**Product brief: eight-legged scorpion walker**

**Who needs it and why**
- Our engineering school teaches microcontrollers and programmable logic. Second-year students need a machine on which their gait either works or visibly fails.
- We want a servo-driven walker with eight legs that look and step like a scorpion's. One unit this year, shared by the class.

**What it must do**
- Step each leg through six positions.
- Split the control work between two student groups: one writes for a microcontroller, the other for programmable logic.
- Walk one metre on a level table in 75 s.
- Lift each foot at least 10 mm, so that it can step over its own cable.
- Run for ten minutes at a time. It carries no payload.

**Size and mass**
- Stay within a 400 x 400 mm square while resting, starting and walking, cable excluded.
- Weigh no more than 700 g with everything it carries.

**Power**
- Our bench supply has two channels with a common minus: 6 V at up to 20 A, and 7.5 V at up to 1 A.
- Average draw while walking: 24 W.
- The supply cable is 1.5 m long, 6 mm across the sheath, with three cores. A tug on it must not reach the electrical connections.

**Safety**
- One switch on the walker stops all legs.
- After a stop, or when power comes back, nothing moves until someone presses start.

**Upkeep**
- A student can replace any servo in 15 minutes with small screwdrivers, without removing another leg.
- Students will alter the frame themselves with a hand saw and a drill.

**Where it is used**
- Dry classrooms, 15 to 30 °C, on tables and smooth floors.

The designer's answer:

**1. What a foot has to carry**

I size everything at the 700 g limit, which is 6.9 N. Two legs step at a time and six carry, so a foot takes 6.9/6 = 1.15 N on average. The torque at the leg's lifting joint is that force times how far the foot stands outside the joint. This distance, more than the weight, decides whether small drives will do.

The structural load is a stalled servo, because students will drive legs into things.

**2. Three joints a leg, so that the feet can be drawn in**

Two joints a leg, swing and lift, would save eight servos. But the walker must rise from lying on its belly. A rigid leg that stands 31 mm out at full height starts about 76 mm out, so every foot would slide 45 mm inward under load.

A knee avoids that. All eight feet are planted 66 mm outside the lift axes and the deck rises on them. Then the feet are drawn in to 31 mm through the air, two at a time. That makes 24 joints.

**3. Micro servos directly on the joints**

Standard servos of about 40 g would weigh 24 x 40 = 960 g, over the limit by themselves. HS-55 micro servos weigh 24 x 8 = 192 g. They stall at 0.13 N m at 6 V, about 0.12 at the 5.6 V that arrive, and I count on a third of that, 0.04, as continuous.

- **Lift, walking:** 1.15 N x 31 mm = 0.036 N m. The front legs reach 37 mm at one end of their stride, which gives 0.042 for a moment.
- **Lift, rising:** 6.9/8 x 66 mm = 0.057 N m. While the first feet are drawn in, six carry: 1.15 x 66 mm = 0.076.
- **Knee:** while walking the foot is nearly under it. At the start of the rise it is 70 mm out: 0.86 N x 70 mm = 0.060 N m.
- **Swing:** dragging a foot at a friction of 0.5 takes 0.5 x 1.15 N x 72.5 mm = 0.042 N m.

The start exceeds the continuous figure for about 3 s but stays under stall.

The output shaft has no second bearing. During the start the swing shaft takes a tilting moment of 1.15 N x 107.5 mm = 0.12 N m. An outboard pivot on each joint would cure this but add 24 brackets. How far the shaft tilts isn't shown: the play must be measured on one leg, and a pivot added if the foot then lifts less than 10 mm.

**4. A hip that packs two servos end to end**

The swing servo stands upright with its shaft at the inner end. The lift servo lies on its side beyond it, with one 7 mm post between them that takes a tab of each. The lift shaft is at the outer end, 41.5 mm from the swing axis.

Turned round, the lift shaft would be 30.3 mm out. An upright thigh would then leave 19 mm between knee and deck edge, and the shin's round head reaches 22 mm there when the knee is open.

All lift and knee shafts point toward the walker's head, so left and right legs share every piece but the post.

**5. Flat thigh, claw-shaped shin**

The thigh is a 62 x 21 x 3 mm plate with 37 mm between axes and both horns on one face. The shin is a 3 mm claw, about 110 mm long, with the knee servo set through it. It moves in the same layer as the hip, so the controller must limit the knee: bent no more than 125 degrees while the thigh is below 30. Near the ends of the swing it must be bent at least 100, to clear the neighbouring shins.

**6. A deck with a lobe for each leg**

A four-armed horn is screwed under each lobe, and the case turns with the leg. The notches between lobes let servo leads rise close to the deck. At 7 mm thick, it takes 4.9 mm of each board screw without breaking through.

A 3.6 mm hole over each shaft admits a screwdriver, so one screw releases a leg. The rear pair lies under a board, which has matching holes.

**7. Wood that students can cut**

Aluminium sheet of 3 mm weighs 8.1 kg/m²; 7 mm plywood weighs about 4.8 and takes a hand saw. Printed hips would save the gluing, but a spruce hip can be sawn, drilled and glued again.

**8. Two boards for two groups**

The rear board holds the microcontroller, supply inlet, main fuses and stop switch. The front board has four logic devices, one for each pair of legs, and six timers, one for each pulse width. Three-wire code leads run between them, so each group can work on its own side.

The six widths are shared by all servos. A leg's path therefore depends on how the joints are trimmed, and this needs trying out. The start as modelled asks more than six angles of each lift joint, and the walk, which splits each of its three pushes in three, asks ten of each swing joint. So either these moves or the number of timers must change before release.

The model shows both boards with their connectors only. The microcontroller, logic devices, timers, fuses, stop switch and start button are still to be laid out on them.

**9. Power, stop and leads**

- All 24 servos stalled at 6 V would take 24 x 0.44 = 10.6 A; the wiring's resistance holds it to about 9 A. The rail has a 10 A fuse, and each leg a resettable one.
- Logic has its own channel, so a sagging servo rail does not reset it.
- The stop switch cuts the servo rail and the deck sinks onto its hips. The rail stays dead until the start button latches it.
- A two-screw saddle on the deck's tail squeezes the 6 mm sheath to 4.8 mm. The cores behind it are slack.
- Servo leads lie loose, long enough for each leg's range. The front board's logic feed runs through two crocodile-clip leads. A cable tie holds the two long hanging leads to the deck's edge.

**Making one walker**

- **Deck, thighs, shins:** routed from plywood. A laser could cut the outlines but not the deck's countersinks and blind pilots; the router does both in one set-up, which keeps the hip centres true. Inside corners need room for the cutter.
- **Hips:** sawn from one 14 x 7 mm spruce strip. Each joint has a housing or rebate and a 3 x 8 mm beech dowel, which together keep the servo screw holes on their pitch while the glue sets.
- **Boards:** 1.6 mm FR4, drilled and soldered.
- **Bought:** servos, horns, screws, dowels, spacers, connectors, clips, saddle, tie.

**Putting it together**

1. Set all 24 servos to mid-travel. Dowel and glue four right and four left hips; fit their servos.
2. Screw the cross horns under the deck.
3. Push each hip up onto its horn and drive the centre screw from above.
4. Fit two horns to each thigh, then the thigh to its lift shaft.
5. Fit a servo to each shin, then the shin to its thigh.
6. Plug the boards together and fix them with nine screws on 3 mm spacers.
7. Clamp the tether, plug in and label the leads, tie the hanging ones.
8. Trim the joints and run the gait on a stand first.

**Check against the brief**

- **Six positions, two groups:** provided for, once the moves or the timers are changed as section 8 says; to be tested. The programs are still to be written.
- **One metre in 75 s:** 40 mm per 2.4 s cycle gives 60 s. To be tested, since bare wooden feet may slip.
- **Foot lift 10 mm:** 16 mm by geometry at the worst point of the stride. To be tested, since play in the joints and the six shared pulse widths may take some of it.
- **Ten-minute runs:** to be tested. Lift torque is close to the continuous figure of 0.04 N m, and the front lifts and a dragged foot pass it at 0.042, so the servos' heating must be worked out first.
- **400 mm square:** met, about 350 mm at its widest, as the middle feet are drawn in.
- **700 g:** met by estimate, 550 g, or about 610 g with every lead.
- **24 W:** estimated at 6 V x 3.6 A + 7.5 V x 0.26 A = 23.6 W. To be tested.
- **Bench supply:** met by estimate, about 9 A of 20 A with every servo stalled, and 0.26 A of 1 A for the logic.
- **Dry rooms, 15 to 30 °C:** to be tested at 30 °C, with servos stalled.
- **Cable tug:** saddle and slack cores; to be tested.
- **Stop and restart:** to be cut and latched in hardware, which the model doesn't yet show; to be tested. But after a stop the deck still sinks onto its hips, so "nothing moves" is missed. Before release the legs must hold the deck up after a stop, unless the school agrees that it may sink. The model doesn't yet have anything that holds it up.
- **Servo in 15 minutes:** three centre screws and two tab screws at most, no other leg removed. Time to be tested, since some leads are taped together and must be freed first.
- **Hand tools:** met for the frame.
- **Scorpion's legs:** curved claws, eight of them. They step two at a time, where a scorpion moves about four; the school must be asked whether that will do.

Weak spots still open: the single servo bearing, the start above continuous torque, knee limits that only the unwritten programs would keep, and servo plugs that can be put on backwards, though plus, in the middle, stays on plus. The knees need limits that a student's mistake can't override, the servo headers a mark for the black core, and repeated starts a limit set by the servos' heat. If the walker was left sitting on its tail, bringing the nose down asks an estimated 0.075 N m of the rear lifts.

design.py (build123d, millimetres) builds the pieces and their assembly, and ends with product, the parts list, where each made piece names the folder of its shop programs. Its other words: bodies: what moves as one, the first standing still; joins: how the copies of a body hold; joints: a tree, each at 0 in the pose drawn; flexible: thin and springy; cables: drawn only; order: each copy with the way it comes from, and how far; show: about six seconds of the product at work; yearly: how many are made in a year; spec: the ratings, loads, sizes and flows of such a product; drives: what moves each axis; balances: it walks, flies, swims or balances. Part 1 of 2:

FILE: design.py
"""An eight-legged wooden walker with 24 micro servos, run from a bench supply."""
import math

from build123d import *


# Hitec HS-55. Origin on the shaft at the underside of the tabs, shaft along +z, case toward +x.
CASE_LENGTH, CASE_WIDTH, CASE_CORNER = 22.8, 11.6, 0.8
CASE_NEAR = CASE_WIDTH / 2
CASE_FAR = CASE_LENGTH - CASE_NEAR
CASE_MID = (CASE_FAR - CASE_NEAR) / 2
CASE_BELOW, CASE_ABOVE, DOME_TOP = 16.6, 4.3, 7.4
CASE_SEAMS = (-13.4, -1.5)
LID_HEAD, LID_HEAD_HIGH, LID_HEAD_INSET = 1.8, 0.4, 1.3  # the four case screws
LID_RIB, LID_RIB_HIGH, LID_RIB_PITCH = 1, 0.1, 7
TAB_SPAN, TAB_THICK, TAB_PITCH, TAB_HOLE = 32.6, 1.5, 28.4, 2
TAB_SCREWS = (CASE_MID - TAB_PITCH / 2, CASE_MID + TAB_PITCH / 2)
LEAD_LEVEL = -15.3
STALL = 0.13  # N m at 6 V
SHAFT_D, SHAFT_FOOT, SHAFT_TOP = 3.9, 2, 11
SPLINE_TEETH, SPLINE_ROOT = 15, 3.5  # Hitec 15-tooth micro spline

# Nylon horns, in the servo's coordinates
HUB_D, HUB_FOOT, HORN_TOP = 6.4, 7.9, 12.5
HORN_THICK, HORN_REACH, HORN_SEAT = 1.8, 10, 11.8
HORN_RADIUS = 7

# Screws and their holes
TAPPING_D, TAPPING_PILOT = 1.7, 1.2
HIP_SCREW, HORN_SCREW = 8, 5
PILOT_DEPTH = 8
FLAT_D, FLAT_HEAD, FLAT_HIGH, FLAT_PITCH = 1.6, 3, 1, 0.6  # thread-forming screw with the head of ISO 2009 M1.6
FLAT_CLEAR, FLAT_SINK = 1.7, 3.6  # countersink ISO 15065
THIGH_SCREW, KNEE_SCREW, DECK_SCREW = 6, 6, 10  # each stands over 1 mm out of its horn or shin
ACCESS_D = 3.6
BOARD_SCREW_D, BOARD_SCREW, BOARD_PILOT, BOARD_PILOT_DEPTH = 2.2, 9.5, 1.6, 6
CLAMP_SCREW_D, CLAMP_SCREW, CLAMP_HOLE = 3, 16, 3.2  # ISO 7045 M3, through the deck
CLAMP_HEAD, CLAMP_HEAD_HIGH, WASHER_D, WASHER_THICK, NUT_FLATS, NUT_HIGH = 5.6, 2.4, 7, 0.5, 5.5, 4  # with washer ISO 7089 and lock nut ISO 10511

# Deck. Origin on its top face, midway between the first pair of hips; the walker heads toward -y.
DECK_THICK, DECK_NOTCH_RADIUS, DECK_CORNER_RADIUS = 7, 4, 1.5
HIPS = ((41, 0), (45, 56), (43, 146), (30, 229))
DECK_EDGE = ((52, -11), (52, 4), (33, 46), (56, 46), (56, 66), (23, 128), (54, 135), (54, 157), (27, 205), (41, 227), (41, 240))  # roots of the notches
DECK_TAIL = ((20, 240), (16, 255))  # carries the tether's clamp

# Hip: five lengths of one strip, with a blind dowel in each joint. Origin as the swing servo's, x outward.
STRIP_THICK, STRIP_WIDTH, STRIP_EDGE = 7, 14, 0.5
SERVO_PLAY, FLOOR_PLAY, GLUE_PLAY = 0.25, 0.5, 0.05  # a servo seats on its tabs only
HOUSING_DEPTH, WALL_REBATE = 2, 0.7
DOWEL_D, DOWEL_LENGTH, DOWEL_SHALLOW, DOWEL_DEEP = 3, 8, 3.5, 5  # the shallow hole lies in the housing
FLOOR_TOP = -CASE_BELOW - FLOOR_PLAY
POST_X = CASE_FAR + SERVO_PLAY
LIFT_X = POST_X + STRIP_THICK + SERVO_PLAY + CASE_FAR
LIFT_Z = FLOOR_TOP + SERVO_PLAY + CASE_WIDTH / 2
LIFT_DEPTH = DECK_THICK + HORN_TOP - LIFT_Z  # under the deck's top
END_POST_X = LIFT_X + CASE_NEAR + SERVO_PLAY
BLOCK_X = -CASE_NEAR - SERVO_PLAY - STRIP_THICK
FLOOR_LENGTH = END_POST_X + HOUSING_DEPTH + CASE_NEAR
POST_LENGTH = HOUSING_DEPTH - FLOOR_TOP
END_POST_LENGTH = 19
WALL_LENGTH = POST_X + STRIP_THICK - BLOCK_X
PILOT_EDGE = TAB_SCREWS[1] - POST_X

# Thigh and shin. The shin's origin is the knee axis, x toward the foot, y toward its back.
PLY = 3
THIGH_LENGTH, THIGH_WIDTH, THIGH_CENTRES = 62, 21, 37
FOOT, FOOT_RADIUS, FOOT_FLARE = (85, 2), 1.5, 40
SHIN_BACK = ((-10, 20), (-23, -2), (-8, -13), (1, -7))
SHIN_SPUR = (27, -11.5)
WINDOW_RELIEF = 1.1  # corner reliefs under the tabs

# Boards, in the deck's coordinates
GRID, PIN, PIN_HOLE, CONTACT = 2.54, 0.64, 1, 0.62  # 2.54 mm pin header; a spring contact grips its pin
BOARD_THICK, BOARD_HOLE, BOARD_CORNER = 1.6, 2.7, 1
SPACER_HIGH, SPACER_D = 3, 5
BOARD_TOP = SPACER_HIGH + BOARD_THICK
PULSE_WIDTH, PULSE_FRONT, PULSE_BACK = 78, 14, 170
PULSE_SCREWS = ((-32, 58.5), (8, 40), (-6, 92), (-35, 166), (35, 166))
GAIT_WIDTH, GAIT_FRONT, GAIT_BACK = 78, 172, 236
GAIT_SCREWS = ((-24, 185), (24, 185), (-14, 231), (14, 231))
PAIR_PITCH, SERVO_COLUMN = 14 * GRID, -34
SERVO_HEADERS = [(SERVO_COLUMN, 37 + pair * PAIR_PITCH) for pair in range(4)]
CODE_HEADERS = [(-14, 31 + pair * PAIR_PITCH) for pair in range(4)]
GAIT_CODE_HEADERS = [(-16 + pair * 3 * GRID, 193) for pair in range(4)]
LOGIC_INLET, LOGIC_OUTLET, INLET_TURN = (SERVO_COLUMN - GRID / 2, 25), (35, 229), 180
FRAME_INLET, FRAME_OUTLET = (6, 165), (-30, 194)
KEY_FRONT, KEY_BACK, KEY_WALL = 3.3, 1.3, 1  # keyed 2.54 mm plug: its two sides from the pins, and the header's wall
HEADER_BASE, HEADER_PIN, HEADER_TAIL = 2.5, 6, 2.8
PLUG_HIGH, SOCKET_HIGH, SOCKET_TAIL = 14, 6.5, 4
CONTACT_SIDE = 1.6
SLEEVE_D, SLEEVE_LENGTH = 2.5, 17

# The servo rail's keyed connectors, 15 A: Amass MR30 for the tether, and an XT30 pair that joins the two boards
BULLET_D, BULLET_TAIL_D, BULLET_HOLE, BULLET_TAIL = 2, 1.5, 1.9, 3
SHELL_THICK, SHELL_WALL, SHELL_LENGTH, SHELL_KEY, NOSE_LENGTH, NOSE_PLAY = 5.2, 0.5, 9, 1.5, 6, 0.1
SUPPLY_INLET, MR30_WIDTH, MR30_PITCH = (16, 214), 11.5, 3.5
RAIL_LINK, XT30_WIDTH, XT30_PITCH = (-8, (PULSE_BACK + GAIT_FRONT) / 2), 10, 5  # where the pair's faces meet
PLUG_TAILS, SOCKET_TAILS, LEG_BACK, LEG_PITCH, LEG_D = -13.1, 8, 3.1, 11, 0.8  # from there to the solder tails and legs
LINK_HOLES = (BULLET_HOLE, BULLET_HOLE, PIN_HOLE, PIN_HOLE)
# The tether's clamp, a nylon saddle on the deck's tail. With its ears down it squeezes the sheath by a fifth
TETHER_D, TETHER_SQUEEZE, CLAMP_Y = 6, 1.2, 246
CLAMP_PITCH, CLAMP_WIDTH, CLAMP_WALL, CLAMP_EAR = 18, 8, 2.5, 3
CLAMP_SCREWS = [(side * CLAMP_PITCH / 2, CLAMP_Y) for side in (-1, 1)]

# Leads, clips and tape, in the deck's coordinates
CORE_D, CORE_PITCH, POWER_D, TEST_LEAD_D = 1.2, 1.25, 1.6, 2.2
CLIP_LENGTH, CLIP_NOSE, CLIP_TIP, CLIP_CRIMP = 23, 2.4, 4, 9
BOOT_START, BOOT_END, BOOT_D = 6, 31, 11
CLIP_PIN_LENGTH, CLIP_PIN_SPLAY = 9, 35
# The two pin plugs that the clip leads join in the pulse board's logic feed: place, the way the tails point, the side of the first pin
PIN_PLUGS = (((50, 95, 31), (12, 5, -2), (0, 0, 1)), ((47, 113, 13), (-1, 1, 8), (1, 0, 0)))
# Each clip: which of their four pins it bites, and the way it points. Two red, two yellow
BITES = ((0, (-10, -4, -4)), (3, (10, -6, -3)), (1, (7, -2, -7)), (2, (12, 0, 7)))
TAPE_WIDTH, TAPE_THICK, BAND_BORE, FLAG_BORE, FLAG_LENGTH, TAG_LENGTH = 13, 0.3, 12, 9, 26, 15
# A cable tie holds the hanging leads to the deck's edge, between R2 and R3: how far along that edge, and how far in its hole lies
TIE_ALONG, TIE_INSET, TIE_PLAY = 0.55, 6, 0.65
TIE_WIDTH, TIE_THICK, TIE_HEAD, TIE_SQUEEZE = 2.5, 0.9, 4.5, 0.1
TIED_YELLOW, TIED_BLUE = (TEST_LEAD_D / 2, 2.7), (POWER_D / 2, 4.6)  # each lead's middle: out from the edge, and down
# Each tape: its middle, the way its leads run, the way its flag points
BANDS = {"middle": ((13, 42, 27), (1, 2, 3), (1, 0, -1)), "heap": ((26, 135, 48), (2, 2, 1), (0, 0, 1))}
FLAGS = {
    "one": ((-10, 112, 63), (3, 2, 1), (0, 1, 3)), "frame": ((-31, 135, 59), (-3, -1, 0), (1, 1, 3)), "two": ((46, 128, 38), (3, 2, 0), (0, 1, 3)),
    "top": ((16, 160, 67), (0, 0, 1), (3, 2, 0)), "right": ((68, 184, 17), (0, 0, 1), (1, 0, 0)), "left": ((-81, 15, 11), (0, 0, 1), (3, 4, 0)),
}
TAGS = {"rear": ((1, 172, 42), (0, 3, -1), (-2, 0, 3))}

# For each leg: side, pair, swing (+ toward the tail), thigh and shin above the deck's plane. A thigh angle of None sets that foot on the floor
DECK_PITCH, DECK_ROLL = 10, 3
POSE = {
    "R1": (1, 0, -44, None, -87), "R2": (1, 1, 10, None, -68), "R3": (1, 2, 2, 71, -36), "R4": (1, 3, -13, None, -45),
    "L1": (-1, 0, -8, None, -76), "L2": (-1, 1, 16, None, -43), "L3": (-1, 2, 0, 97, -38), "L4": (-1, 3, -15, None, -36),
}
# The controller's limits, which the six positions lie within
SWING_RANGES = ((-48, 2), (-13, 21), (-17, 18), (-15, 35))
LIFT_RANGE, KNEE_RANGE = (-20, 97), (-135, -45)
FOLD_LIFT, FOLD_KNEE = 30, -125  # below this lift the knee folds only so far, and the shin passes its hip's end post
END_SWING, END_KNEE = 4, -100  # this near to an end of its swing the knee opens only so far, and the shin stays short of its neighbour's
# Gait: the walker stands up level and draws its feet in, so far outside the lift axis. Two legs step at a time, and six carry it
WALK_HEIGHT, STANCE, STRIDE, STEP_LIFT = 102, 31, 30, 22
STRIDE_MIDDLES = (-12, 3, 4, 10)  # each pair's swing
STEPPERS = (("R1", "L4"), ("R2", "L3"), ("R4", "L1"), ("R3", "L2"))
# Start: lying on its hips, it sets all eight feet down as close as they reach, and rises on them. The middle legs are drawn in first
SIT_HEIGHT = DECK_THICK + HORN_TOP - FLOOR_TOP + STRIP_THICK
SIT_STANCE, SIT_OPEN, SIT_MOVES, RISE_MOVES = 66, 10, 4, 5  # the knees open so far to keep the feet off the floor
DRAW_IN = (("R2", "L3"), ("R3", "L2"), ("R1", "L4"), ("R4", "L1"))

LOW = (Align.CENTER, Align.CENTER, Align.MIN)
HIGH = (Align.CENTER, Align.CENTER, Align.MAX)
FROM_END = (Align.MIN, Align.CENTER, Align.MIN)


def horn_holes(arms):
    """Where the screws meet a horn: a straight one lies along x, a cross stands on its diagonals."""
    return PolarLocations(HORN_RADIUS, arms, start_angle=45 if arms == 4 else 0)


def flat_screw_places(hubs, arms):
    return [(x + hole.position.X, y + hole.position.Y) for x, y in hubs for hole in horn_holes(arms).local_locations]


DECK_HUBS = [(side * HIPS[pair][0], HIPS[pair][1]) for side, pair, *_ in POSE.values()]
REAR_HUBS = [hub for hub in DECK_HUBS if hub[1] > GAIT_FRONT]
THIGH_HUBS = [(0, 0), (THIGH_CENTRES, 0)]
DECK_FLATS, THIGH_FLATS = flat_screw_places(DECK_HUBS, 4), flat_screw_places(THIGH_HUBS, 2)
TIE_EDGE = Vector(DECK_EDGE[5]) - Vector(DECK_EDGE[4])
TIE_PLACE = Pos(Vector(DECK_EDGE[4]) + TIE_EDGE * TIE_ALONG) * Rot(0, 0, math.degrees(math.atan2(-TIE_EDGE.X, TIE_EDGE.Y)))
TIE_HOLE = tuple((TIE_PLACE * Pos(-TIE_INSET, 0)).position)[:2]


# ---------------------------------------------------------------- wooden pieces

def deck_outline():
    with BuildSketch() as outline:
        right = DECK_EDGE + DECK_TAIL
        Polygon(*right, *[(-x, y) for x, y in reversed(right)], align=None)
        waist = DECK_EDGE[2][0]
        fillet([v for v in outline.vertices() if abs(v.X) <= waist], DECK_NOTCH_RADIUS)
        fillet([v for v in outline.vertices() if (abs(round(v.X, 3)), round(v.Y, 3)) in DECK_EDGE], DECK_CORNER_RADIUS)
    return outline.sketch


def make_deck():
    outline = deck_outline()
    with BuildPart() as deck:
        extrude(outline, amount=DECK_THICK, dir=(0, 0, -1))
        with Locations(*DECK_HUBS):
            Hole(ACCESS_D / 2)
        with Locations(*DECK_FLATS):
            CounterSinkHole(FLAT_CLEAR / 2, FLAT_SINK / 2, counter_sink_angle=90)
        with Locations(*PULSE_SCREWS, *GAIT_SCREWS):
            Hole(BOARD_PILOT / 2, BOARD_PILOT_DEPTH)
        with Locations(*CLAMP_SCREWS, TIE_HOLE):
            Hole(CLAMP_HOLE / 2)
    return deck.part


def thigh_outline():
    with BuildSketch() as outline:
        with Locations((THIGH_CENTRES / 2, 0)):
            Rectangle(THIGH_LENGTH, THIGH_WIDTH)
    return outline.sketch


def make_thigh():
    outline = thigh_outline()
    with BuildPart() as thigh:
        extrude(outline, amount=PLY, dir=(0, 0, -1))
        with Locations(*THIGH_HUBS):
            Hole(ACCESS_D / 2)
        with Locations(*THIGH_FLATS):
            CounterSinkHole(FLAT_CLEAR / 2, FLAT_SINK / 2, counter_sink_angle=90)
    return thigh.part


def shin_outline():
    """A claw of tangent arcs, with the servo's window open toward the body."""
    half, top, bottom = CASE_WIDTH / 2 + SERVO_PLAY, -CASE_NEAR - SERVO_PLAY, CASE_FAR + SERVO_PLAY
    lip, relief = SHIN_BACK[-1][0], 2 * WINDOW_RELIEF
    with BuildSketch() as outline:
        with BuildLine():
            arc = foot = CenterArc(FOOT, FOOT_RADIUS, -90, 180 - FOOT_FLARE)
            for point in SHIN_BACK:
                arc = TangentArc(arc @ 1, point, tangent=arc % 1)
            Polyline(SHIN_BACK[-1], (lip, -half), (top, -half))
            TangentArc((top, -half), (top, relief - half), tangent=(-1, 0))
            Line((top, relief - half), (top, half - relief))
            TangentArc((top, half - relief), (top, half), tangent=(-1, 0))
            Line((top, half), (bottom, half))
            TangentArc((bottom, half), (bottom, half - relief), tangent=(1, 0))
            Polyline((bottom, half - relief), (bottom, SHIN_BACK[-1][1]), SHIN_SPUR)
            TangentArc(foot @ 0, SHIN_SPUR, tangent=(-1, 0))
        make_face()
    return outline.sketch


def make_shin():
    outline = shin_outline()
    with BuildPart() as shin:
        extrude(outline, amount=PLY, dir=(0, 0, -1))
        # The tab screws form their thread right through, as in a model's servo tray. Each holds about 100 N and is asked 6 N
        with Locations(*[(x, 0) for x in TAB_SCREWS]):
            Hole(TAPPING_PILOT / 2)
    return shin.part


def strip(length):
    """A length of the hip strip along x, lying on its wide face."""
    with BuildPart() as stick:
        with BuildSketch(Plane.YZ):
            RectangleRounded(STRIP_WIDTH, STRIP_THICK, STRIP_EDGE, align=(Align.CENTER, Align.MIN))
        extrude(amount=length)
    return stick.part


# Housings across the strip's top face: from, to, depth
FLOOR_HOUSINGS = [(CASE_NEAR + POST_X - GLUE_PLAY, CASE_NEAR + POST_X + STRIP_THICK + GLUE_PLAY, HOUSING_DEPTH)]
END_POST_HOUSINGS = [(0, STRIP_THICK, HOUSING_DEPTH)]
WALL_HOUSINGS = [(0, STRIP_THICK, WALL_REBATE), (WALL_LENGTH - STRIP_THICK, WALL_LENGTH, WALL_REBATE)]
# Holes: mouth, direction, diameter, depth. The seats are the dowel holes in the housings
ALONG_X, BACK_X, ALONG_Y, BACK_Y, DOWN = (1, 0, 0), (-1, 0, 0), (0, 1, 0), (0, -1, 0), (0, 0, -1)


def seats(housings):
    return [(((start + end) / 2, 0, STRIP_THICK - depth), DOWN, DOWEL_D, DOWEL_SHALLOW) for start, end, depth in housings]


def end_hole(length):
    return (length, 0, STRIP_THICK / 2), BACK_X, DOWEL_D, DOWEL_DEEP


FLOOR_HOLES = [end_hole(FLOOR_LENGTH)]
POST_HOLES = [((STRIP_WIDTH / 2, STRIP_WIDTH / 2, STRIP_THICK / 2), BACK_Y, DOWEL_D, DOWEL_DEEP), end_hole(POST_LENGTH),
              ((0, 0, PILOT_EDGE), ALONG_X, TAPPING_PILOT, PILOT_DEPTH), ((-LIFT_Z, -STRIP_WIDTH / 2, STRIP_THICK - PILOT_EDGE), ALONG_Y, TAPPING_PILOT, PILOT_DEPTH)]
LEFT_POST_HOLES = [((x, -y, z), (u, -v, w), d, depth) for (x, y, z), (u, v, w), d, depth in POST_HOLES]
# These two pilots go through, so that end post and block serve both hands
END_POST_HOLES = [((LIFT_Z - FLOOR_TOP + STRIP_THICK, -STRIP_WIDTH / 2, STRIP_THICK - PILOT_EDGE), ALONG_Y, TAPPING_PILOT, STRIP_WIDTH)]
BLOCK_HOLES = [end_hole(STRIP_WIDTH), ((STRIP_WIDTH / 2, -STRIP_WIDTH / 2, PILOT_EDGE), ALONG_Y, TAPPING_PILOT, STRIP_WIDTH)]


def hip_member(length, housings=(), holes=()):
    stick = strip(length)
    with BuildPart() as member:
        add(stick)
        for start, end, depth in housings:
            with Locations((start, 0, STRIP_THICK - depth)):
                Box(end - start, STRIP_WIDTH, depth, align=FROM_END, mode=Mode.SUBTRACT)
        for mouth, way, d, depth in [*seats(housings), *holes]:
            with Locations(Plane(mouth, z_dir=way)):
                Cylinder(d / 2, depth, align=LOW, mode=Mode.SUBTRACT)
    return member.part


def make_hip_floor():
    return hip_member(FLOOR_LENGTH, FLOOR_HOUSINGS, FLOOR_HOLES)


def make_hip_post():
    return hip_member(POST_LENGTH, holes=POST_HOLES)


def make_left_hip_post():
    right = make_hip_post()
    with BuildPart() as post:
        add(right)
        mirror(about=Plane.XZ, mode=Mode.REPLACE)
    return post.part


def make_hip_end_post():
    return hip_member(END_POST_LENGTH, END_POST_HOUSINGS, END_POST_HOLES)


def make_hip_wall():
    return hip_member(WALL_LENGTH, WALL_HOUSINGS)


def make_hip_block():
    return hip_member(STRIP_WIDTH, holes=BLOCK_HOLES)


# ---------------------------------------------------------------- boards

def pin_places(columns, rows, at=(0, 0)):
    return [(at[0] + (c - (columns - 1) / 2) * GRID, at[1] + (r - (rows - 1) / 2) * GRID) for r in range(rows) for c in range(columns)]


def keyed_places(at=(0, 0), turn=0):
    """Plus, minus and the key pin of a 2 x 2 header whose fourth pin is pulled."""
    plus, minus, _, key = pin_places(2, 2)
    return [tuple(Vector(at) + Vector(place).rotate(Axis.Z, turn))[:2] for place in (plus, minus, key)]


def inlet_places(at=(0, 0)):
    """Servo plus, minus and logic plus."""
    return [(at[0] + pole * MR30_PITCH, at[1]) for pole in (1, 0, -1)]


def link_places(tails, at=(0, 0)):
    """Plus, minus and the two legs of one half of the rail link. With the XT30PW-M's hood toward +y, its contact marked + lies toward -x."""
    return [(at[0] + pole * pitch / 2, at[1] + y) for pitch, y in ((XT30_PITCH, tails), (LEG_PITCH, math.copysign(LEG_BACK, tails))) for pole in (-1, 1)]


def bare_board(width, front, back, screws, pins, others=()):
    with BuildPart() as board:
        with BuildSketch():
            with Locations((0, (front + back) / 2)):
                RectangleRounded(width, back - front, BOARD_CORNER)
            with Locations(*screws):
                Circle(BOARD_HOLE / 2, mode=Mode.SUBTRACT)
            with Locations(*pins):
                Circle(PIN_HOLE / 2, mode=Mode.SUBTRACT)
            for place, d in others:
                with Locations(place):
                    Circle(d / 2, mode=Mode.SUBTRACT)
        extrude(amount=BOARD_THICK)
    return board.part


def make_pulse_board():
    """Six timers, four logic devices, and the 24 servo outputs with a fuse for each leg."""
    headers = [*[(3, 6, at) for at in SERVO_HEADERS], *[(1, 3, at) for at in CODE_HEADERS], (2, 1, FRAME_INLET)]
    pins = [p for header in headers for p in pin_places(*header)] + keyed_places(LOGIC_INLET, INLET_TURN)
    return bare_board(PULSE_WIDTH, PULSE_FRONT, PULSE_BACK, PULSE_SCREWS, pins, zip(link_places(PLUG_TAILS, RAIL_LINK), LINK_HOLES))


def make_gait_board():
    """Supply inlet, fuses, stop switch and microcontroller. Two holes let a driver reach the rear legs' horn screws."""
    headers = [*[(1, 3, at) for at in GAIT_CODE_HEADERS], (2, 1, FRAME_OUTLET)]
    pins = [p for header in headers for p in pin_places(*header)] + keyed_places(LOGIC_OUTLET)
    others = [*[(place, BULLET_HOLE) for place in inlet_places(SUPPLY_INLET)], *zip(link_places(SOCKET_TAILS, RAIL_LINK), LINK_HOLES), *[(place, ACCESS_D) for place in REAR_HUBS]]
    return bare_board(GAIT_WIDTH, GAIT_FRONT, GAIT_BACK, GAIT_SCREWS, pins, others)


# ---------------------------------------------------------------- bought pieces

def spline_section():
    with BuildSketch() as section:
        step = 180 / SPLINE_TEETH
        Polygon(*[Vector((SPLINE_ROOT if k % 2 else SHAFT_D) / 2, 0).rotate(Axis.Z, k * step) for k in range(2 * SPLINE_TEETH)], align=None)
    return section.sketch


def make_servo_case():
    with BuildPart() as case:
        with BuildSketch(Plane.XY.offset(-CASE_BELOW)):
            with Locations((CASE_MID, 0)):
                RectangleRounded(CASE_LENGTH, CASE_WIDTH, CASE_CORNER)
        extrude(amount=CASE_BELOW + CASE_ABOVE)
        chamfer(case.edges().group_by(Axis.Z)[0] + case.edges().group_by(Axis.Z)[-1], 0.3)
        for level in CASE_SEAMS:  # bottom lid, middle case and gear cover
            with BuildSketch(Plane.XY.offset(level)):
                with Locations((CASE_MID, 0)):
                    Rectangle(CASE_LENGTH + 1, CASE_WIDTH + 1)
                    RectangleRounded(CASE_LENGTH - 0.4, CASE_WIDTH - 0.4, CASE_CORNER, mode=Mode.SUBTRACT)
            extrude(amount=0.3, mode=Mode.SUBTRACT)
        with BuildSketch():
            with Locations((CASE_MID, 0)):
                RectangleRounded(TAB_SPAN, CASE_WIDTH, 1.5)
            with Locations(*[(x, 0) for x in TAB_SCREWS]):
                Circle(TAB_HOLE / 2, mode=Mode.SUBTRACT)
        extrude(amount=TAB_THICK)
        with BuildSketch(Plane.XY.offset(CASE_ABOVE)):  # housing of the output gear and of the gear pin
            Circle(CASE_WIDTH / 2 - 0.4)
            with Locations((CASE_NEAR, 0)):
                Circle(2.3)
        extrude(amount=DOME_TOP - CASE_ABOVE)
        with Locations((0, 0, SHAFT_FOOT)):
            Cylinder(SHAFT_D / 2 + 0.04, DOME_TOP, align=LOW, mode=Mode.SUBTRACT)
        with Locations((CASE_MID, 0, (CASE_SEAMS[0] - CASE_BELOW) / 2)):  # three ribs on each side of the lid
            with GridLocations(LID_RIB_PITCH, 0, 3, 1):
                Box(LID_RIB, CASE_WIDTH + 2 * LID_RIB_HIGH, CASE_SEAMS[0] + CASE_BELOW - 0.8)
        with BuildSketch(Plane.XY.offset(-CASE_BELOW)):  # heads of the four case screws, each with its cross recess
            with Locations((CASE_MID, 0)):
                with GridLocations(CASE_LENGTH - 2 * LID_HEAD_INSET, CASE_WIDTH - 2 * LID_HEAD_INSET, 2, 2):
                    Circle(LID_HEAD / 2)
                    for turn in (0, 90):
                        Rectangle(LID_HEAD / 2, LID_HEAD / 8, rotation=turn, mode=Mode.SUBTRACT)
        extrude(amount=-LID_HEAD_HIGH)
        with Locations((-CASE_NEAR, 0, LEAD_LEVEL)):  # slot for the lead
            Box(3, 4.2, 1.4, mode=Mode.SUBTRACT)
    return case.part


def make_servo_output():
    teeth = spline_section()
    with BuildPart() as output:
        with Locations((0, 0, SHAFT_FOOT)):
            Cylinder(SHAFT_D / 2, HUB_FOOT - SHAFT_FOOT, align=LOW)
        with BuildSketch(Plane.XY.offset(HUB_FOOT)):
            add(teeth)
        extrude(amount=SHAFT_TOP - HUB_FOOT)
        with Locations((0, 0, SHAFT_TOP)):
            Cylinder(TAPPING_PILOT / 2, HORN_SCREW + 1, align=HIGH, mode=Mode.SUBTRACT)
    return output.part


def horn(arms):
    teeth, holes = spline_section(), horn_holes(arms).local_locations
    with BuildPart() as body:
        with Locations((0, 0, HUB_FOOT)):
            Cylinder(HUB_D / 2, HORN_TOP - HUB_FOOT, align=LOW)
        with BuildSketch(Plane.XY.offset(HORN_TOP - HORN_THICK)):
            for hole in holes[:arms // 2]:
                SlotOverall(2 * HORN_REACH, 4.6, rotation=hole.orientation.Z)
            with Locations(*holes):
                Circle(TAPPING_PILOT / 2, mode=Mode.SUBTRACT)  # the horn's own holes, in which the screws form their thread
        extrude(amount=HORN_THICK)
        with BuildSketch(Plane.XY.offset(HUB_FOOT)):
            add(teeth)
        extrude(amount=SHAFT_TOP - HUB_FOOT, mode=Mode.SUBTRACT)
        with Locations((0, 0, HORN_TOP)):
            CounterBoreHole(TAPPING_D / 2 + 0.1, ACCESS_D / 2, HORN_TOP - HORN_SEAT)
    return body.part


def make_cross_horn():
    return horn(4)


def make_straight_horn():
    return horn(2)


def tapping_screw(d, length):
    """Pan head with a cross recess."""
    head, high, tip, taper = 1.9 * d, 0.83 * d, 0.2 * d, 0.8 * d
    with BuildPart() as screw:
        with BuildSketch(Plane.XZ):
            with BuildLine():
                Polyline((0.3 * head, high), (0, high), (0, -length), (tip / 2, -length), (d / 2, taper - length), (d / 2, 0), (head / 2, 0), (head / 2, high / 2))
                TangentArc((head / 2, high / 2), (0.3 * head, high), tangent=(0, 1))
            make_face()
        revolve(axis=Axis.Z)
        with BuildSketch(Plane.XY.offset(high)):
            Rectangle(d, d / 4)
            Rectangle(d / 4, d)
        extrude(amount=-high / 2, mode=Mode.SUBTRACT)
    return screw.part


def flat_screw(length):
    """Slotted countersunk screw for plastics, with a blunt lead-in."""
    rim = FLAT_HIGH - (FLAT_HEAD - FLAT_D) / 2
    with BuildPart() as screw:
        with BuildSketch(Plane.XZ):
            Polygon((0, 0), (0, -length), (FLAT_D / 2 - 0.3, -length), (FLAT_D / 2, 0.5 - length), (FLAT_D / 2, -FLAT_HIGH), (FLAT_HEAD / 2, -rim), (FLAT_HEAD / 2, 0), align=None)
        revolve(axis=Axis.Z)
        Box(0.4, FLAT_HEAD, 0.4, align=HIGH, mode=Mode.SUBTRACT)
    return screw.part


def make_dowel():
    with BuildPart() as dowel:
        Cylinder((DOWEL_D - GLUE_PLAY) / 2, DOWEL_LENGTH, align=LOW)
        chamfer(dowel.edges().filter_by(GeomType.CIRCLE), 0.5)
    return dowel.part


def make_spacer():
    with BuildPart() as spacer:
        Cylinder(SPACER_D / 2, SPACER_HIGH, align=LOW)
        Hole(BOARD_HOLE / 2)
    return spacer.part


def header_strip(columns, rows):
    """The strip of a 2.54 mm pin header, standing on z = 0."""
    with BuildPart() as header:
        Box(columns * GRID, rows * GRID, HEADER_BASE, align=LOW)
        with Locations(*pin_places(columns, rows)):
            Box(PIN, PIN, HEADER_BASE, align=LOW, mode=Mode.SUBTRACT)
    return header.part


def make_frame_header():
    """A two-pin strip with a wall on its +y side, which takes the plug one way round only."""
    pins = header_strip(2, 1)
    with BuildPart() as header:
        add(pins)
        with BuildSketch(Plane.YZ):
            wall, back, top = KEY_BACK + NOSE_PLAY, KEY_BACK + KEY_WALL, HEADER_BASE + HEADER_PIN + 2
            Polygon((GRID / 2, 0), (back, 0), (back, top), (wall + 0.5, top), (wall, top - 1), (wall, HEADER_BASE), (GRID / 2, HEADER_BASE), align=None)
        extrude(amount=GRID / 2, both=True)
    return header.part


def make_header_pin():
    """Its origin is on the top of the strip."""
    with BuildPart() as pin:
        with BuildSketch(Plane.XY.offset(HEADER_PIN)):
            Rectangle(PIN, PIN)
        extrude(amount=-(HEADER_PIN + HEADER_BASE + HEADER_TAIL))
        chamfer(pin.edges().filter_by(Axis.Z, reverse=True), 0.15)
    return pin.part


def crimp_plug(ways, keyed=False):
    """2.54 mm plug along x, with its mouth on z = 0. A keyed one has two ribs, which flank its header's wall."""
    front = KEY_FRONT if keyed else GRID / 2
    with BuildPart() as plug:
        with BuildSketch() as section:
            if keyed:
                with Locations((0, -KEY_FRONT)):
                    Rectangle(ways * GRID, KEY_FRONT + KEY_BACK + KEY_WALL, align=(Align.CENTER, Align.MIN))
                with Locations((0, KEY_BACK)):
                    Rectangle(GRID + 2 * NOSE_PLAY, KEY_WALL, align=(Align.CENTER, Align.MIN), mode=Mode.SUBTRACT)
            else:
                Rectangle(ways * GRID, GRID - 0.04)
                chamfer(section.vertices().group_by(Axis.Y)[-1], 0.5)
        extrude(amount=PLUG_HIGH)
        with Locations(*pin_places(ways, 1)):
            Box(CONTACT, CONTACT, HEADER_PIN, align=LOW, mode=Mode.SUBTRACT)
            with Locations((0, 0, PLUG_HIGH)):
                Box(1.5, 1.5, PLUG_HIGH - HEADER_PIN, align=HIGH, mode=Mode.SUBTRACT)
            with Locations((0, -front, PLUG_HIGH / 2)):
                Box(1.4, 0.7, 3, mode=Mode.SUBTRACT)
    return plug.part


def make_power_plug():
    """The housing of a 2 x 2 socket. Its fourth way is blanked, so that it goes on in one turn only"""
    plus, minus, key = keyed_places()
    with BuildPart() as plug:
        Box(2 * GRID, 2 * GRID, SOCKET_HIGH, align=LOW)
        with Locations(plus, minus):
            Box(CONTACT_SIDE, CONTACT_SIDE, SOCKET_HIGH, align=LOW, mode=Mode.SUBTRACT)
        with Locations(key):
            Box(PIN_HOLE, PIN_HOLE, SOCKET_HIGH, align=LOW, mode=Mode.SUBTRACT)
    return plug.part


def make_power_contact():
    """A socket with a solder tail, at whose root the origin lies."""
    with BuildPart() as contact:
        Box(CONTACT_SIDE, CONTACT_SIDE, SOCKET_HIGH, align=HIGH)
        with Locations((0, 0, -SOCKET_HIGH)):
            Box(CONTACT, CONTACT, HEADER_PIN + 0.1, align=LOW, mode=Mode.SUBTRACT)
        Cylinder(POWER_D / 2, SOCKET_TAIL, align=LOW)
    return contact.part


def make_pin_plug():
    """A two-way strip, hanging from z = 0."""
    with BuildPart() as plug:
        Box(2 * GRID, GRID, GRID, align=HIGH)
        with Locations(*pin_places(2, 1)):
            Hole(PIN / 2)
    return plug.part


BENT_LEG = Pos(0, 0, -GRID - PIN) * Rot(0, 180 - CLIP_PIN_SPLAY, 0)


def make_clip_pin():
    """A pin that is bent aside for a clip. Its solder tail stands on z = 0."""
    with BuildPart() as pin:
        Cylinder(POWER_D / 2, SOCKET_TAIL, align=LOW)
        with BuildLine():
            FilletPolyline((0, 0, 0), BENT_LEG.position, (BENT_LEG * Pos(0, 0, CLIP_PIN_LENGTH)).position, radius=2 * PIN)
        with BuildSketch():
            Circle(PIN / 2)
        sweep()
    return pin.part


def shell_section(width, inset=0):
    """An Amass connector seen from its mouth. The two cut corners at one end are its key."""
    with BuildSketch() as section:
        Rectangle(width - 2 * inset, SHELL_THICK - 2 * inset)
        chamfer(section.vertices().group_by(Axis.X)[0], SHELL_KEY - inset / 2)
    return section.sketch


def make_supply_inlet():
    """Amass MR30PB-M for the tether, standing on z = 0 with its mouth up."""
    shell, mouth = shell_section(MR30_WIDTH), shell_section(MR30_WIDTH, SHELL_WALL)
    with BuildPart() as inlet:
        extrude(shell, amount=SHELL_LENGTH)
        with BuildSketch(Plane.XY.offset(SHELL_LENGTH)):
            add(mouth)
        extrude(amount=-NOSE_LENGTH, mode=Mode.SUBTRACT)
        with Locations(*inlet_places()):
            Cylinder(BULLET_D / 2, SHELL_LENGTH - 1, align=LOW)
            Cylinder(BULLET_TAIL_D / 2, BULLET_TAIL, align=HIGH)
    return inlet.part


LINK_FACE = Plane((0, 0, SHELL_THICK / 2), x_dir=BACK_X, z_dir=BACK_Y)  # an XT30's cut corners lie at its minus


def link_half(tails, length):
    """The body of an Amass XT30PW, lying on z = 0 with its face on y = 0. Its tails bend down into the board."""
    shell, places = shell_section(XT30_WIDTH), link_places(tails)
    with BuildPart() as half:
        with BuildSketch(LINK_FACE):
            add(shell)
        extrude(amount=math.copysign(length, -tails))
        for x, y in places[:2]:
            with BuildLine():
                FilletPolyline((x, y / 4, SHELL_THICK / 2), (x, y, SHELL_THICK / 2), (x, y, -BULLET_TAIL), radius=BULLET_TAIL_D)
            with BuildSketch(Plane.XY.offset(-BULLET_TAIL)):
                with Locations((x, y)):
                    Circle(BULLET_TAIL_D / 2)
            sweep()
        with Locations(*places[2:]):
            Box(LEG_PITCH - XT30_WIDTH + LEG_D / 2, 2, SHELL_THICK / 2, align=LOW)
            Cylinder(LEG_D / 2, BULLET_TAIL, align=HIGH)
    return half.part


def make_rail_plug():
    """XT30PW-M: two pins in a hood that opens toward +y."""
    body, mouth = link_half(PLUG_TAILS, SHELL_LENGTH), shell_section(XT30_WIDTH, SHELL_WALL)
    with BuildPart() as plug:
        add(body)
        with BuildSketch(LINK_FACE):
            add(mouth)
        extrude(amount=NOSE_LENGTH + NOSE_PLAY, mode=Mode.SUBTRACT)
        with BuildSketch(LINK_FACE.offset(1)):
            with GridLocations(XT30_PITCH, 0, 2, 1):
                Circle(BULLET_D / 2)
        extrude(amount=NOSE_LENGTH)
    return plug.part


def make_rail_socket():
    """XT30PW-F: two sockets in a nose that points toward -y."""
    body, nose = link_half(SOCKET_TAILS, SHELL_LENGTH / 2), shell_section(XT30_WIDTH, SHELL_WALL + NOSE_PLAY)
    with BuildPart() as socket:
        add(body)
        with BuildSketch(LINK_FACE):
            add(nose)
            with GridLocations(XT30_PITCH, 0, 2, 1):
                Circle(BULLET_D / 2, mode=Mode.SUBTRACT)
        extrude(amount=NOSE_LENGTH)
    return socket.part


def make_tether_clamp():
    """Two-screw saddle, standing on z = 0. The tether runs along y, and is pressed onto the deck."""
    rise = TETHER_D / 2 - TETHER_SQUEEZE
    with BuildPart() as clamp:
        with BuildSketch():
            SlotCenterToCenter(CLAMP_PITCH, CLAMP_WIDTH)
            with GridLocations(CLAMP_PITCH, 0, 2, 1):
                Circle(CLAMP_HOLE / 2, mode=Mode.SUBTRACT)
        extrude(amount=CLAMP_EAR)
        for half, mode in ((TETHER_D / 2 + CLAMP_WALL, Mode.ADD), (TETHER_D / 2, Mode.SUBTRACT)):
            with BuildSketch(Plane.XZ):
                with BuildLine():
                    Polyline((-half, rise), (-half, 0), (half, 0), (half, rise))
                    CenterArc((0, rise), half, 0, 180)
                make_face()
            extrude(amount=CLAMP_WIDTH / 2, both=True, mode=mode)
    return clamp.part


def make_clamp_screw():
    """Pan head with a cross recess."""
    with BuildPart() as screw:
        Cylinder(CLAMP_HEAD / 2, CLAMP_HEAD_HIGH, align=LOW)
        fillet(screw.edges().group_by(Axis.Z)[-1], CLAMP_HEAD_HIGH / 2)
        Cylinder(CLAMP_SCREW_D / 2, CLAMP_SCREW, align=HIGH)
        with BuildSketch(Plane.XY.offset(CLAMP_HEAD_HIGH)):
            for turn in (0, 90):
                Rectangle(CLAMP_SCREW_D, CLAMP_SCREW_D / 4, rotation=turn)
        extrude(amount=-CLAMP_HEAD_HIGH / 2, mode=Mode.SUBTRACT)
    return screw.part


def make_clamp_washer():
    with BuildPart() as washer:
        Cylinder(WASHER_D / 2, WASHER_THICK, align=LOW)
        Hole(CLAMP_HOLE / 2)
    return washer.part


def make_clamp_nut():
    """A hexagon, and the collar that holds its nylon ring."""
    with BuildPart() as nut:
        with BuildSketch():
            RegularPolygon(NUT_FLATS / 2, 6, major_radius=False)
        extrude(amount=0.7 * NUT_HIGH)
        Cylinder(NUT_FLATS / 2 - 0.1, NUT_HIGH, align=LOW)
        Hole(CLAMP_SCREW_D / 2)
    return nut.part


def make_lead_tie():
    """A cable tie, drawn tight and clipped. Its origin is on the deck's edge, at the top; x points away from the deck, and the leads run along y."""
    inner = CLAMP_HOLE / 2 - TIE_PLAY - TIE_INSET
    over_leads = [(2 * out - TIE_SQUEEZE, -down) for out, down in (TIED_BLUE, TIED_YELLOW)]
    held = [(0, 0), (inner, 0), (inner, -DECK_THICK), (0, -DECK_THICK), *over_leads]
    with BuildPart() as tie:
        with BuildSketch(Plane.XZ):
            Polygon(*held, align=None)
            offset(amount=TIE_THICK)
            Polygon(*held, align=None, mode=Mode.SUBTRACT)
        extrude(amount=TIE_WIDTH / 2, both=True)
        with Locations((inner / 2, 0, -DECK_THICK)):
            Box(TIE_HEAD, TIE_HEAD, TIE_HEAD - TIE_THICK, align=HIGH)
    return tie.part


def make_sleeve():
    with BuildPart() as sleeve:
        Cylinder(SLEEVE_D / 2, SLEEVE_LENGTH, align=LOW)
        Hole(POWER_D / 2)
    return sleeve.part


def make_clip():
    """Crocodile clip along +x, its jaws a pin's thickness apart. The origin is where they bite."""
    with BuildPart() as clip:
        with BuildSketch(Plane.XZ):
            nose, tip, back = -CLIP_NOSE / 2 - 0.4, 1.5 * PIN, CLIP_LENGTH
            Polygon((nose, -tip), (nose + CLIP_TIP, -tip), (BOOT_START, -2.2), (back, -2.2), (back, 2.2), (BOOT_START, 2.2), (nose + CLIP_TIP, tip), (nose, tip), align=None)
            Rectangle(2 * BOOT_START, PIN, mode=Mode.SUBTRACT)
        extrude(amount=2, both=True)
        with BuildSketch():
            Polygon((nose, -CLIP_NOSE / 2), (nose + CLIP_TIP, -CLIP_NOSE / 2), (BOOT_START, -2), (back, -2), (back, 2), (BOOT_START, 2), (nose + CLIP_TIP, CLIP_NOSE / 2), (nose, CLIP_NOSE / 2), align=None)
        extrude(amount=3, both=True, mode=Mode.INTERSECT)
        with Locations(Plane.YZ.offset(CLIP_CRIMP)):  # barrel for the lead
            Cylinder(TEST_LEAD_D / 2 + 0.1, CLIP_LENGTH - CLIP_CRIMP, align=LOW, mode=Mode.SUBTRACT)
    return clip.part


def make_boot():
    """The clip's soft boot."""
    with BuildPart() as boot:
        with BuildSketch():
            with BuildLine():
                Spline((BOOT_START, 3.5), (12, 4.5), (19, BOOT_D / 2), (25, 4.3), (BOOT_END, 2))
                Polyline((BOOT_END, 2), (BOOT_END, TEST_LEAD_D / 2 + 0.1), (BOOT_START, TEST_LEAD_D / 2 + 0.1), (BOOT_START, 3.5))
            make_face()
        revolve(axis=Axis.X)
        Box(2 * CLIP_LENGTH, 4, 4.4, mode=Mode.SUBTRACT)
    return boot.part


def tape(bore, flag):
    """A turn of tape about z, its ends stuck together as a flag along +x."""
    with BuildPart() as turn:
        with BuildSketch():
            Circle(bore / 2 + TAPE_THICK)
            Rectangle(flag, 2 * TAPE_THICK, align=(Align.MIN, Align.CENTER))
            Circle(bore / 2, mode=Mode.SUBTRACT)
        extrude(amount=TAPE_WIDTH / 2, both=True)
    return turn.part


# ---------------------------------------------------------------- where things stand

def at(frame, x=0, y=0, z=0):
    return (frame * Pos(x, y, z)).position


def toward(frame, x=0, y=0, z=0):
    return at(frame, x, y, z) - frame.position


def frame_at(origin, x_dir, z_dir):
    return Plane(origin, x_dir=x_dir, z_dir=z_dir).location


def hip_frames(deck, side, pair, swing):
    """The swing servo's output, which is fast to the deck, and its case."""
    hub = deck * Pos(side * HIPS[pair][0], HIPS[pair][1], -DECK_THICK - HORN_TOP)
    return hub, hub * Rot(0, 0, swing if side > 0 else 180 - swing)


def resting_deck():
    """The deck, leaning so that the rear edge of L4's hip lies on the floor."""
    lean = Rot(-DECK_PITCH, -DECK_ROLL, 0)
    _, hip = hip_frames(lean, *POSE["L4"][:3])
    edge = [at(hip, x, -STRIP_WIDTH / 2, FLOOR_TOP - STRIP_THICK) for x in (-CASE_NEAR, END_POST_X + STRIP_THICK)]
    return Pos(0, 0, -min(end.Z for end in edge)) * lean


DECK = resting_deck()

class Leg:
    """The frames of one leg. Its shafts point toward the head on both sides, so left and right share all pieces but the post."""

    def __init__(self, name, side, pair, swing, lift, shin):
        self.name, self.side, self.pair, self.swing, self.shin_angle = name, side, pair, swing, shin
        self.hub, self.hip = hip_frames(DECK, side, pair, swing)
        self.lift_case = self.upright(LIFT_X, LIFT_Z, 180)
        self.set_lift(self.lift_to_floor() if lift is None else lift)

    def upright(self, x, z, angle):
        """A frame in the plane of the lift and knee servos' tabs."""
        return self.hip * frame_at((x, -self.side * STRIP_WIDTH / 2, z), Vector(1, 0, 0).rotate(Axis.Y, -angle), (0, -self.side, 0))

    def set_lift(self, lift):
        self.lift = lift
        self.thigh = self.upright(LIFT_X, LIFT_Z, lift)
        self.knee_horn = self.thigh * Pos(THIGH_CENTRES, 0)
        turn = math.radians(lift)
        self.knee_case = self.upright(LIFT_X + THIGH_CENTRES * math.cos(turn), LIFT_Z + THIGH_CENTRES * math.sin(turn), self.shin_angle)
        self.shin = self.knee_case if self.side > 0 else self.knee_case * Pos(0, 0, -PLY) * Rot(180, 0, 0)

    def lift_to_floor(self):
        low, high = LIFT_RANGE[0], 90
        while high - low > 0.001:
            self.set_lift((low + high) / 2)
            sole = min(at(self.shin, *FOOT, z).Z for z in (0, -PLY)) - FOOT_RADIUS
            low, high = (low, self.lift) if sole > 0 else (self.lift, high)
        return high

    def hip_members(self):
        """Floor, post, end post, wall and block."""
        side = self.side
        return [self.hip * place for place in (
            Pos(-CASE_NEAR, 0, FLOOR_TOP - STRIP_THICK),
            frame_at((POST_X, 0, 0), (0, 0, -1), (1, 0, 0)),
            frame_at((END_POST_X + STRIP_THICK, 0, FLOOR_TOP - STRIP_THICK), (0, 0, 1), (-1, 0, 0)),
            frame_at((BLOCK_X, side * (STRIP_WIDTH / 2 + STRIP_THICK - WALL_REBATE), -STRIP_WIDTH / 2), (1, 0, 0), (0, -side, 0)),
            frame_at((BLOCK_X + STRIP_THICK, -side * STRIP_WIDTH / 2, -STRIP_WIDTH / 2), (0, side, 0), (-1, 0, 0)),
        )]

    def dowels(self):
        """For post, end post, wall and block. Each stands on the bottom of its hole in the member that is there before."""
        floor, post, _, wall, _ = self.hip_members()
        holes = (floor, seats(FLOOR_HOUSINGS)), (floor, FLOOR_HOLES), (post, POST_HOLES if self.side > 0 else LEFT_POST_HOLES), (wall, seats(WALL_HOUSINGS))
        return [member * Plane(mouth, z_dir=-Vector(way)).location * Pos(0, 0, -depth) for member, ((mouth, way, _, depth), *_) in holes]

    def bend(self, out, drop):
        """Lift and knee values that put the foot so far outside and under the lift axis."""
        span, shin = math.hypot(out, drop), math.hypot(*FOOT)
        lift = math.acos((THIGH_CENTRES ** 2 + span ** 2 - shin ** 2) / (2 * THIGH_CENTRES * span)) - math.atan2(drop, out)
        knee = -math.acos((span ** 2 - THIGH_CENTRES ** 2 - shin ** 2) / (2 * THIGH_CENTRES * shin)) - math.atan2(FOOT[1], FOOT[0])
        return math.degrees(lift) - self.lift, math.degrees(knee) - self.shin_angle + self.lift

    def values(self, *angles):
        return {f"{self.name} {axis}": round(angle, 1) for axis, angle in zip(AXES, angles)}

    def settle(self, share, opened=0):
        """Joint values on the way from rest to lying on the hips; then the knee may open."""
        rest = Vector(THIGH_CENTRES, 0).rotate(Axis.Z, self.lift) + Vector(FOOT).rotate(Axis.Z, self.shin_angle)
        lying = Vector(SIT_STANCE, LIFT_DEPTH + FOOT_RADIUS - SIT_HEIGHT)
        span, level = rest.length + (lying.length - rest.length) * share, rest.Y + (lying.Y - rest.Y) * share
        lift, knee = self.bend(math.sqrt(span ** 2 - level ** 2), -level)
        return self.values(0, lift, knee + opened)

    def step(self, back=0, raised=0, stance=STANCE, height=WALK_HEIGHT, opened=0):
        """Joint values that set the foot on the floor under a level deck, so far behind the middle of its stride, and then raise the thigh or open the knee."""
        aside = PLY / 2 - STRIP_WIDTH / 2
        foot = Vector(LIFT_X + stance, aside).rotate(Axis.Z, STRIDE_MIDDLES[self.pair]) + Vector(0, back)
        out = math.sqrt(foot.length ** 2 - aside ** 2)
        swing = math.degrees(math.atan2(foot.Y, foot.X) - math.atan2(aside, out))
        lift, knee = self.bend(out - LIFT_X, height - LIFT_DEPTH - FOOT_RADIUS)
        return self.values(swing - self.swing, lift + raised, knee + opened)


LEGS = {name: Leg(name, *pose) for name, pose in POSE.items()}
legs = list(LEGS.values())
CASES = [frame for leg in legs for frame in (leg.hip, leg.lift_case, leg.knee_case)]
OUTPUTS = [frame for leg in legs for frame in (leg.hub, leg.thigh, leg.knee_horn)]
BOARDS = DECK * Pos(0, 0, BOARD_TOP)
AXES = ("swing", "lift", "knee")


def on_header(place, turn=0):
    return BOARDS * Pos(*place, HEADER_BASE) * Rot(0, 0, turn)


def square_to(way, other):
    way = Vector(way).normalized()
    return Vector(other) - way * way.dot(Vector(other))


def tape_frame(middle, run, flag):
    return DECK * frame_at(middle, square_to(run, flag), run)


def clip_frame(tail, way):
    """A clip that bites across a pin, 1 mm from its tip."""
    root, way = tail * BENT_LEG, toward(DECK, *way)
    return frame_at(at(root, z=CLIP_PIN_LENGTH - 1), way, toward(root, z=1).cross(way))


SERVO_PLUGS = {f"{leg.name} {axis}": on_header(pin_places(1, 6, SERVO_HEADERS[leg.pair])[3 * (leg.side > 0) + k]) for leg in legs for k, axis in enumerate(AXES)}
CODE_PLUGS = [on_header(place, 90) for place in CODE_HEADERS + GAIT_CODE_HEADERS]
FRAME_PLUGS = [on_header(place) for place in (FRAME_INLET, FRAME_OUTLET)]
POWER_PLUGS = [on_header(LOGIC_INLET, INLET_TURN), on_header(LOGIC_OUTLET)]
CLAMP_NUTS = [DECK * Pos(*place, -DECK_THICK) * Rot(180, 0, 0) for place in CLAMP_SCREWS]
TIE = DECK * TIE_PLACE
PINS = [DECK * frame_at(place, square_to(tails, side), tails) for place, tails, side in PIN_PLUGS]
# The solder tails of the two power plugs, then of the two pin plugs
TAILS = [plug * Pos(x, y, SOCKET_HIGH) for plug in POWER_PLUGS for x, y in keyed_places()[:2]] + [plug * Rot(0, 0, turn) * Pos(GRID / 2, 0) for plug in PINS for turn in (0, 180)]
# Each plug that stands on a header: name, frame, pins, header
PLUGS = [(f"Servo plug-{k + 1}", frame, pin_places(3, 1), f"Servo header-{legs[k // 3].pair + 1}") for k, frame in enumerate(SERVO_PLUGS.values())]
PLUGS += [(f"{kind} plug-{k + 1}", frame, pins, f"{kind} header-{k + 1}")
          for kind, frames, pins in (("Code", CODE_PLUGS, pin_places(3, 1)), ("Frame", FRAME_PLUGS, pin_places(2, 1)), ("Power", POWER_PLUGS, keyed_places())) for k, frame in enumerate(frames)]
HEADER_PINS = [(frame * Pos(*place), plug, header) for plug, frame, pins, header in PLUGS for place in pins]
SLEEVES = {"White": [0, 6, 7], "Green": [2, 4], "Yellow": [1, 3, 5]}  # the tails that each colour covers
CLIPS = [clip_frame(TAILS[4 + pin], way) for pin, way in BITES]
TAPES = {name: tape_frame(*place) for name, place in {**BANDS, **FLAGS, **TAGS}.items()}
EYES = {**TAPES, "tie": TIE * Rot(-90, 0, 0)}

if __name__ == "__main__":
    floor, post, end_post, wall, block = make_hip_floor(), make_hip_post(), make_hip_end_post(), make_hip_wall(), make_hip_block()
    left_post, dowel = make_left_hip_post(), make_dowel()
    thigh, shin, case, output = make_thigh(), make_shin(), make_servo_case(), make_servo_output()
    cross_horn, straight_horn, spacer = make_cross_horn(), make_straight_horn(), make_spacer()
    hip_screw, horn_screw, board_screw = tapping_screw(TAPPING_D, HIP_SCREW), tapping_screw(TAPPING_D, HORN_SCREW), tapping_screw(BOARD_SCREW_D, BOARD_SCREW)
    thigh_screw, deck_screw, knee_screw = flat_screw(THIGH_SCREW), flat_screw(DECK_SCREW), tapping_screw(TAPPING_D, KNEE_SCREW)
    servo_header, code_header, power_header, frame_header = header_strip(3, 6), header_strip(1, 3), header_strip(2, 2), make_frame_header()
    header_pin, power_contact, clip_pin = make_header_pin(), make_power_contact(), make_clip_pin()
    servo_plug, frame_plug, power_plug, pin_plug, sleeve = crimp_plug(3), crimp_plug(2, keyed=True), make_power_plug(), make_pin_plug(), make_sleeve()
    clamp_screw, clamp_washer, clamp_nut = make_clamp_screw(), make_clamp_washer(), make_clamp_nut()
    clip, boot, band, flag = make_clip(), make_boot(), tape(BAND_BORE, BAND_BORE), tape(FLAG_BORE, FLAG_LENGTH)
    assembly = Compound(children=[
        DECK * make_deck(),  # Deck-1
        *[leg.hip_members()[0] * floor for leg in legs],  # Hip floor
        *[leg.hip_members()[1] * post for leg in legs if leg.side > 0],  # Hip post
        *[leg.hip_members()[1] * left_post for leg in legs if leg.side < 0],  # Left hip post
        *[leg.hip_members()[2] * end_post for leg in legs],  # Hip end post
        *[leg.hip_members()[3] * wall for leg in legs],  # Hip wall
        *[leg.hip_members()[4] * block for leg in legs],  # Hip block
        *[frame * dowel for leg in legs for frame in leg.dowels()],  # Dowel
        *[leg.thigh * Pos(0, 0, HORN_TOP + PLY) * thigh for leg in legs],  # Thigh
        *[leg.shin * shin for leg in legs],  # Shin
        *[frame * case for frame in CASES],  # Servo case
        *[frame * output for frame in OUTPUTS],  # Servo output
        *[leg.hub * cross_horn for leg in legs],  # Cross horn
        *[frame * straight_horn for leg in legs for frame in (leg.thigh, leg.knee_horn)],  # Straight horn
        *[frame * Pos(0, 0, HORN_SEAT) * horn_screw for frame in OUTPUTS],  # Horn screw
        *[frame * Pos(x, 0, TAB_THICK) * hip_screw for leg in legs for frame in (leg.hip, leg.lift_case) for x in TAB_SCREWS],  # Hip screw
        *[leg.knee_case * Pos(x, 0, TAB_THICK) * knee_screw for leg in legs for x in TAB_SCREWS],  # Knee screw
        *[leg.thigh * Pos(*place, HORN_TOP + PLY) * thigh_screw for leg in legs for place in THIGH_FLATS],  # Thigh screw
        *[DECK * Pos(*place) * deck_screw for place in DECK_FLATS],  # Deck screw
        DECK * Pos(0, 0, SPACER_HIGH) * make_pulse_board(),  # Pulse board-1
        DECK * Pos(0, 0, SPACER_HIGH) * make_gait_board(),  # Gait board-1
        *[DECK * Pos(*place) * spacer for place in PULSE_SCREWS + GAIT_SCREWS],  # Spacer
        *[BOARDS * Pos(*place) * board_screw for place in PULSE_SCREWS + GAIT_SCREWS],  # Board screw
        DECK * Pos(0, CLAMP_Y) * make_tether_clamp(),  # Tether clamp-1
        *[DECK * Pos(*place, CLAMP_EAR) * clamp_screw for place in CLAMP_SCREWS],  # Clamp screw
        *[frame * clamp_washer for frame in CLAMP_NUTS],  # Clamp washer
        *[frame * Pos(0, 0, WASHER_THICK) * clamp_nut for frame in CLAMP_NUTS],  # Clamp nut
        TIE * make_lead_tie(),  # Lead tie-1
        *[BOARDS * Pos(*place) * servo_header for place in SERVO_HEADERS],  # Servo header
        *[BOARDS * Pos(*place) * code_header for place in CODE_HEADERS + GAIT_CODE_HEADERS],  # Code header
        *[BOARDS * Pos(*place) * frame_header for place in (FRAME_INLET, FRAME_OUTLET)],  # Frame header
        *[BOARDS * Pos(*place) * power_header for place in (LOGIC_INLET, LOGIC_OUTLET)],  # Power header
        *[frame * header_pin for frame, _, _ in HEADER_PINS],  # Header pin
        BOARDS * Pos(*SUPPLY_INLET) * make_supply_inlet(),  # Supply inlet-1
        BOARDS * Pos(*RAIL_LINK) * make_rail_plug(),  # Rail plug-1
        BOARDS * Pos(*RAIL_LINK) * make_rail_socket(),  # Rail socket-1
        *[frame * servo_plug for frame in SERVO_PLUGS.values()],  # Servo plug
        *[frame * servo_plug for frame in CODE_PLUGS],  # Code plug
        *[frame * frame_plug for frame in FRAME_PLUGS],  # Frame plug
        *[frame * power_plug for frame in POWER_PLUGS],  # Power plug
        *[frame * power_contact for frame in TAILS[:4]],  # Power contact
        *[frame * pin_plug for frame in PINS],  # Pin plug
        *[frame * clip_pin for frame in TAILS[4:]],  # Clip pin
        *[TAILS[k] * sleeve for k in SLEEVES["White"]],  # White sleeve
        *[TAILS[k] * sleeve for k in SLEEVES["Green"]],  # Green sleeve
        *[TAILS[k] * sleeve for k in SLEEVES["Yellow"]],  # Yellow sleeve
        *[frame * clip for frame in CLIPS],  # Crocodile clip
        *[frame * boot for frame in CLIPS[:2]],  # Red boot
        *[frame * boot for frame in CLIPS[2:]],  # Yellow boot
        *[TAPES[name] * band for name in BANDS],  # Tape band
        *[TAPES[name] * flag for name in FLAGS],  # Tape flag
        TAPES["rear"] * tape(FLAG_BORE, TAG_LENGTH),  # Tape tag-1
    ])

# ---------------------------------------------------------------- leads
# Servo leads lie loose, and each has the length for its leg's whole range.
ROUTES = {
    "R1 swing": [(29, 10, -36), "deck", (8, 15, -30), (-25, 24, -19), (-50, 24, -9), (-55, 30, 11), (-49, 35, 40)],
    "R1 lift": [(93, -31, -23), (89, -23, -13), (62, -26, -12), "deck", (38, -24, -7), (19, -19, -6), (-2, -17, -7), (-24, -16, -7), (-40, -13, 2), (-56, -2, 9), (-68, 13, 12), (-63, 29, 7), (-59, 47, 12), (-49, 42, 38)],
    "R1 knee": [(101, -42, 5), "hip", (76, -16, -9), (60, -28, -11), "deck", (40, -29, -9), (22, -27, -10), (3, -22, -4), (-18, -15, 2), (-42, -4, 11), (-61, 13, 14), (-63, 31, 11), (-58, 43, 21), (-43, 43, 32)],
    "R2 swing": [(28, 46, -38), (32, 35, -36), (51, 36, -25), (59, 35, -14), "deck", (51, 29, 0), (36, 25, 9), (20, 30, 11), ("middle", 3, -1, 1), (19, 53, 36), (17, 71, 33), (3, 83, 31), (-13, 80, 35), (-24, 75, 34)],
    "R2 lift": [(101, 81, -26), (93, 89, -16), (76, 75, -15), "deck", (64, 51, -2), (50, 33, 5), (34, 28, 8), (16, 33, 10), ("middle", 0, 1, 1), (13, 59, 42), (-2, 78, 28), (-6, 66, 12), (-13, 56, 18), (-18, 59, 34), (-26, 73, 39)],
    "R2 knee": [(103, 75, 12), "hip", (92, 58, 34), "deck", (77, 46, 28), (64, 32, 20), (43, 22, 14), (26, 18, 13), (14, 25, 15), ("middle", -3, -1, 1), (10, 57, 41), (2, 65, 31), (-4, 57, 14), (-15, 54, 15), (-22, 61, 32), (-27, 75, 35)],
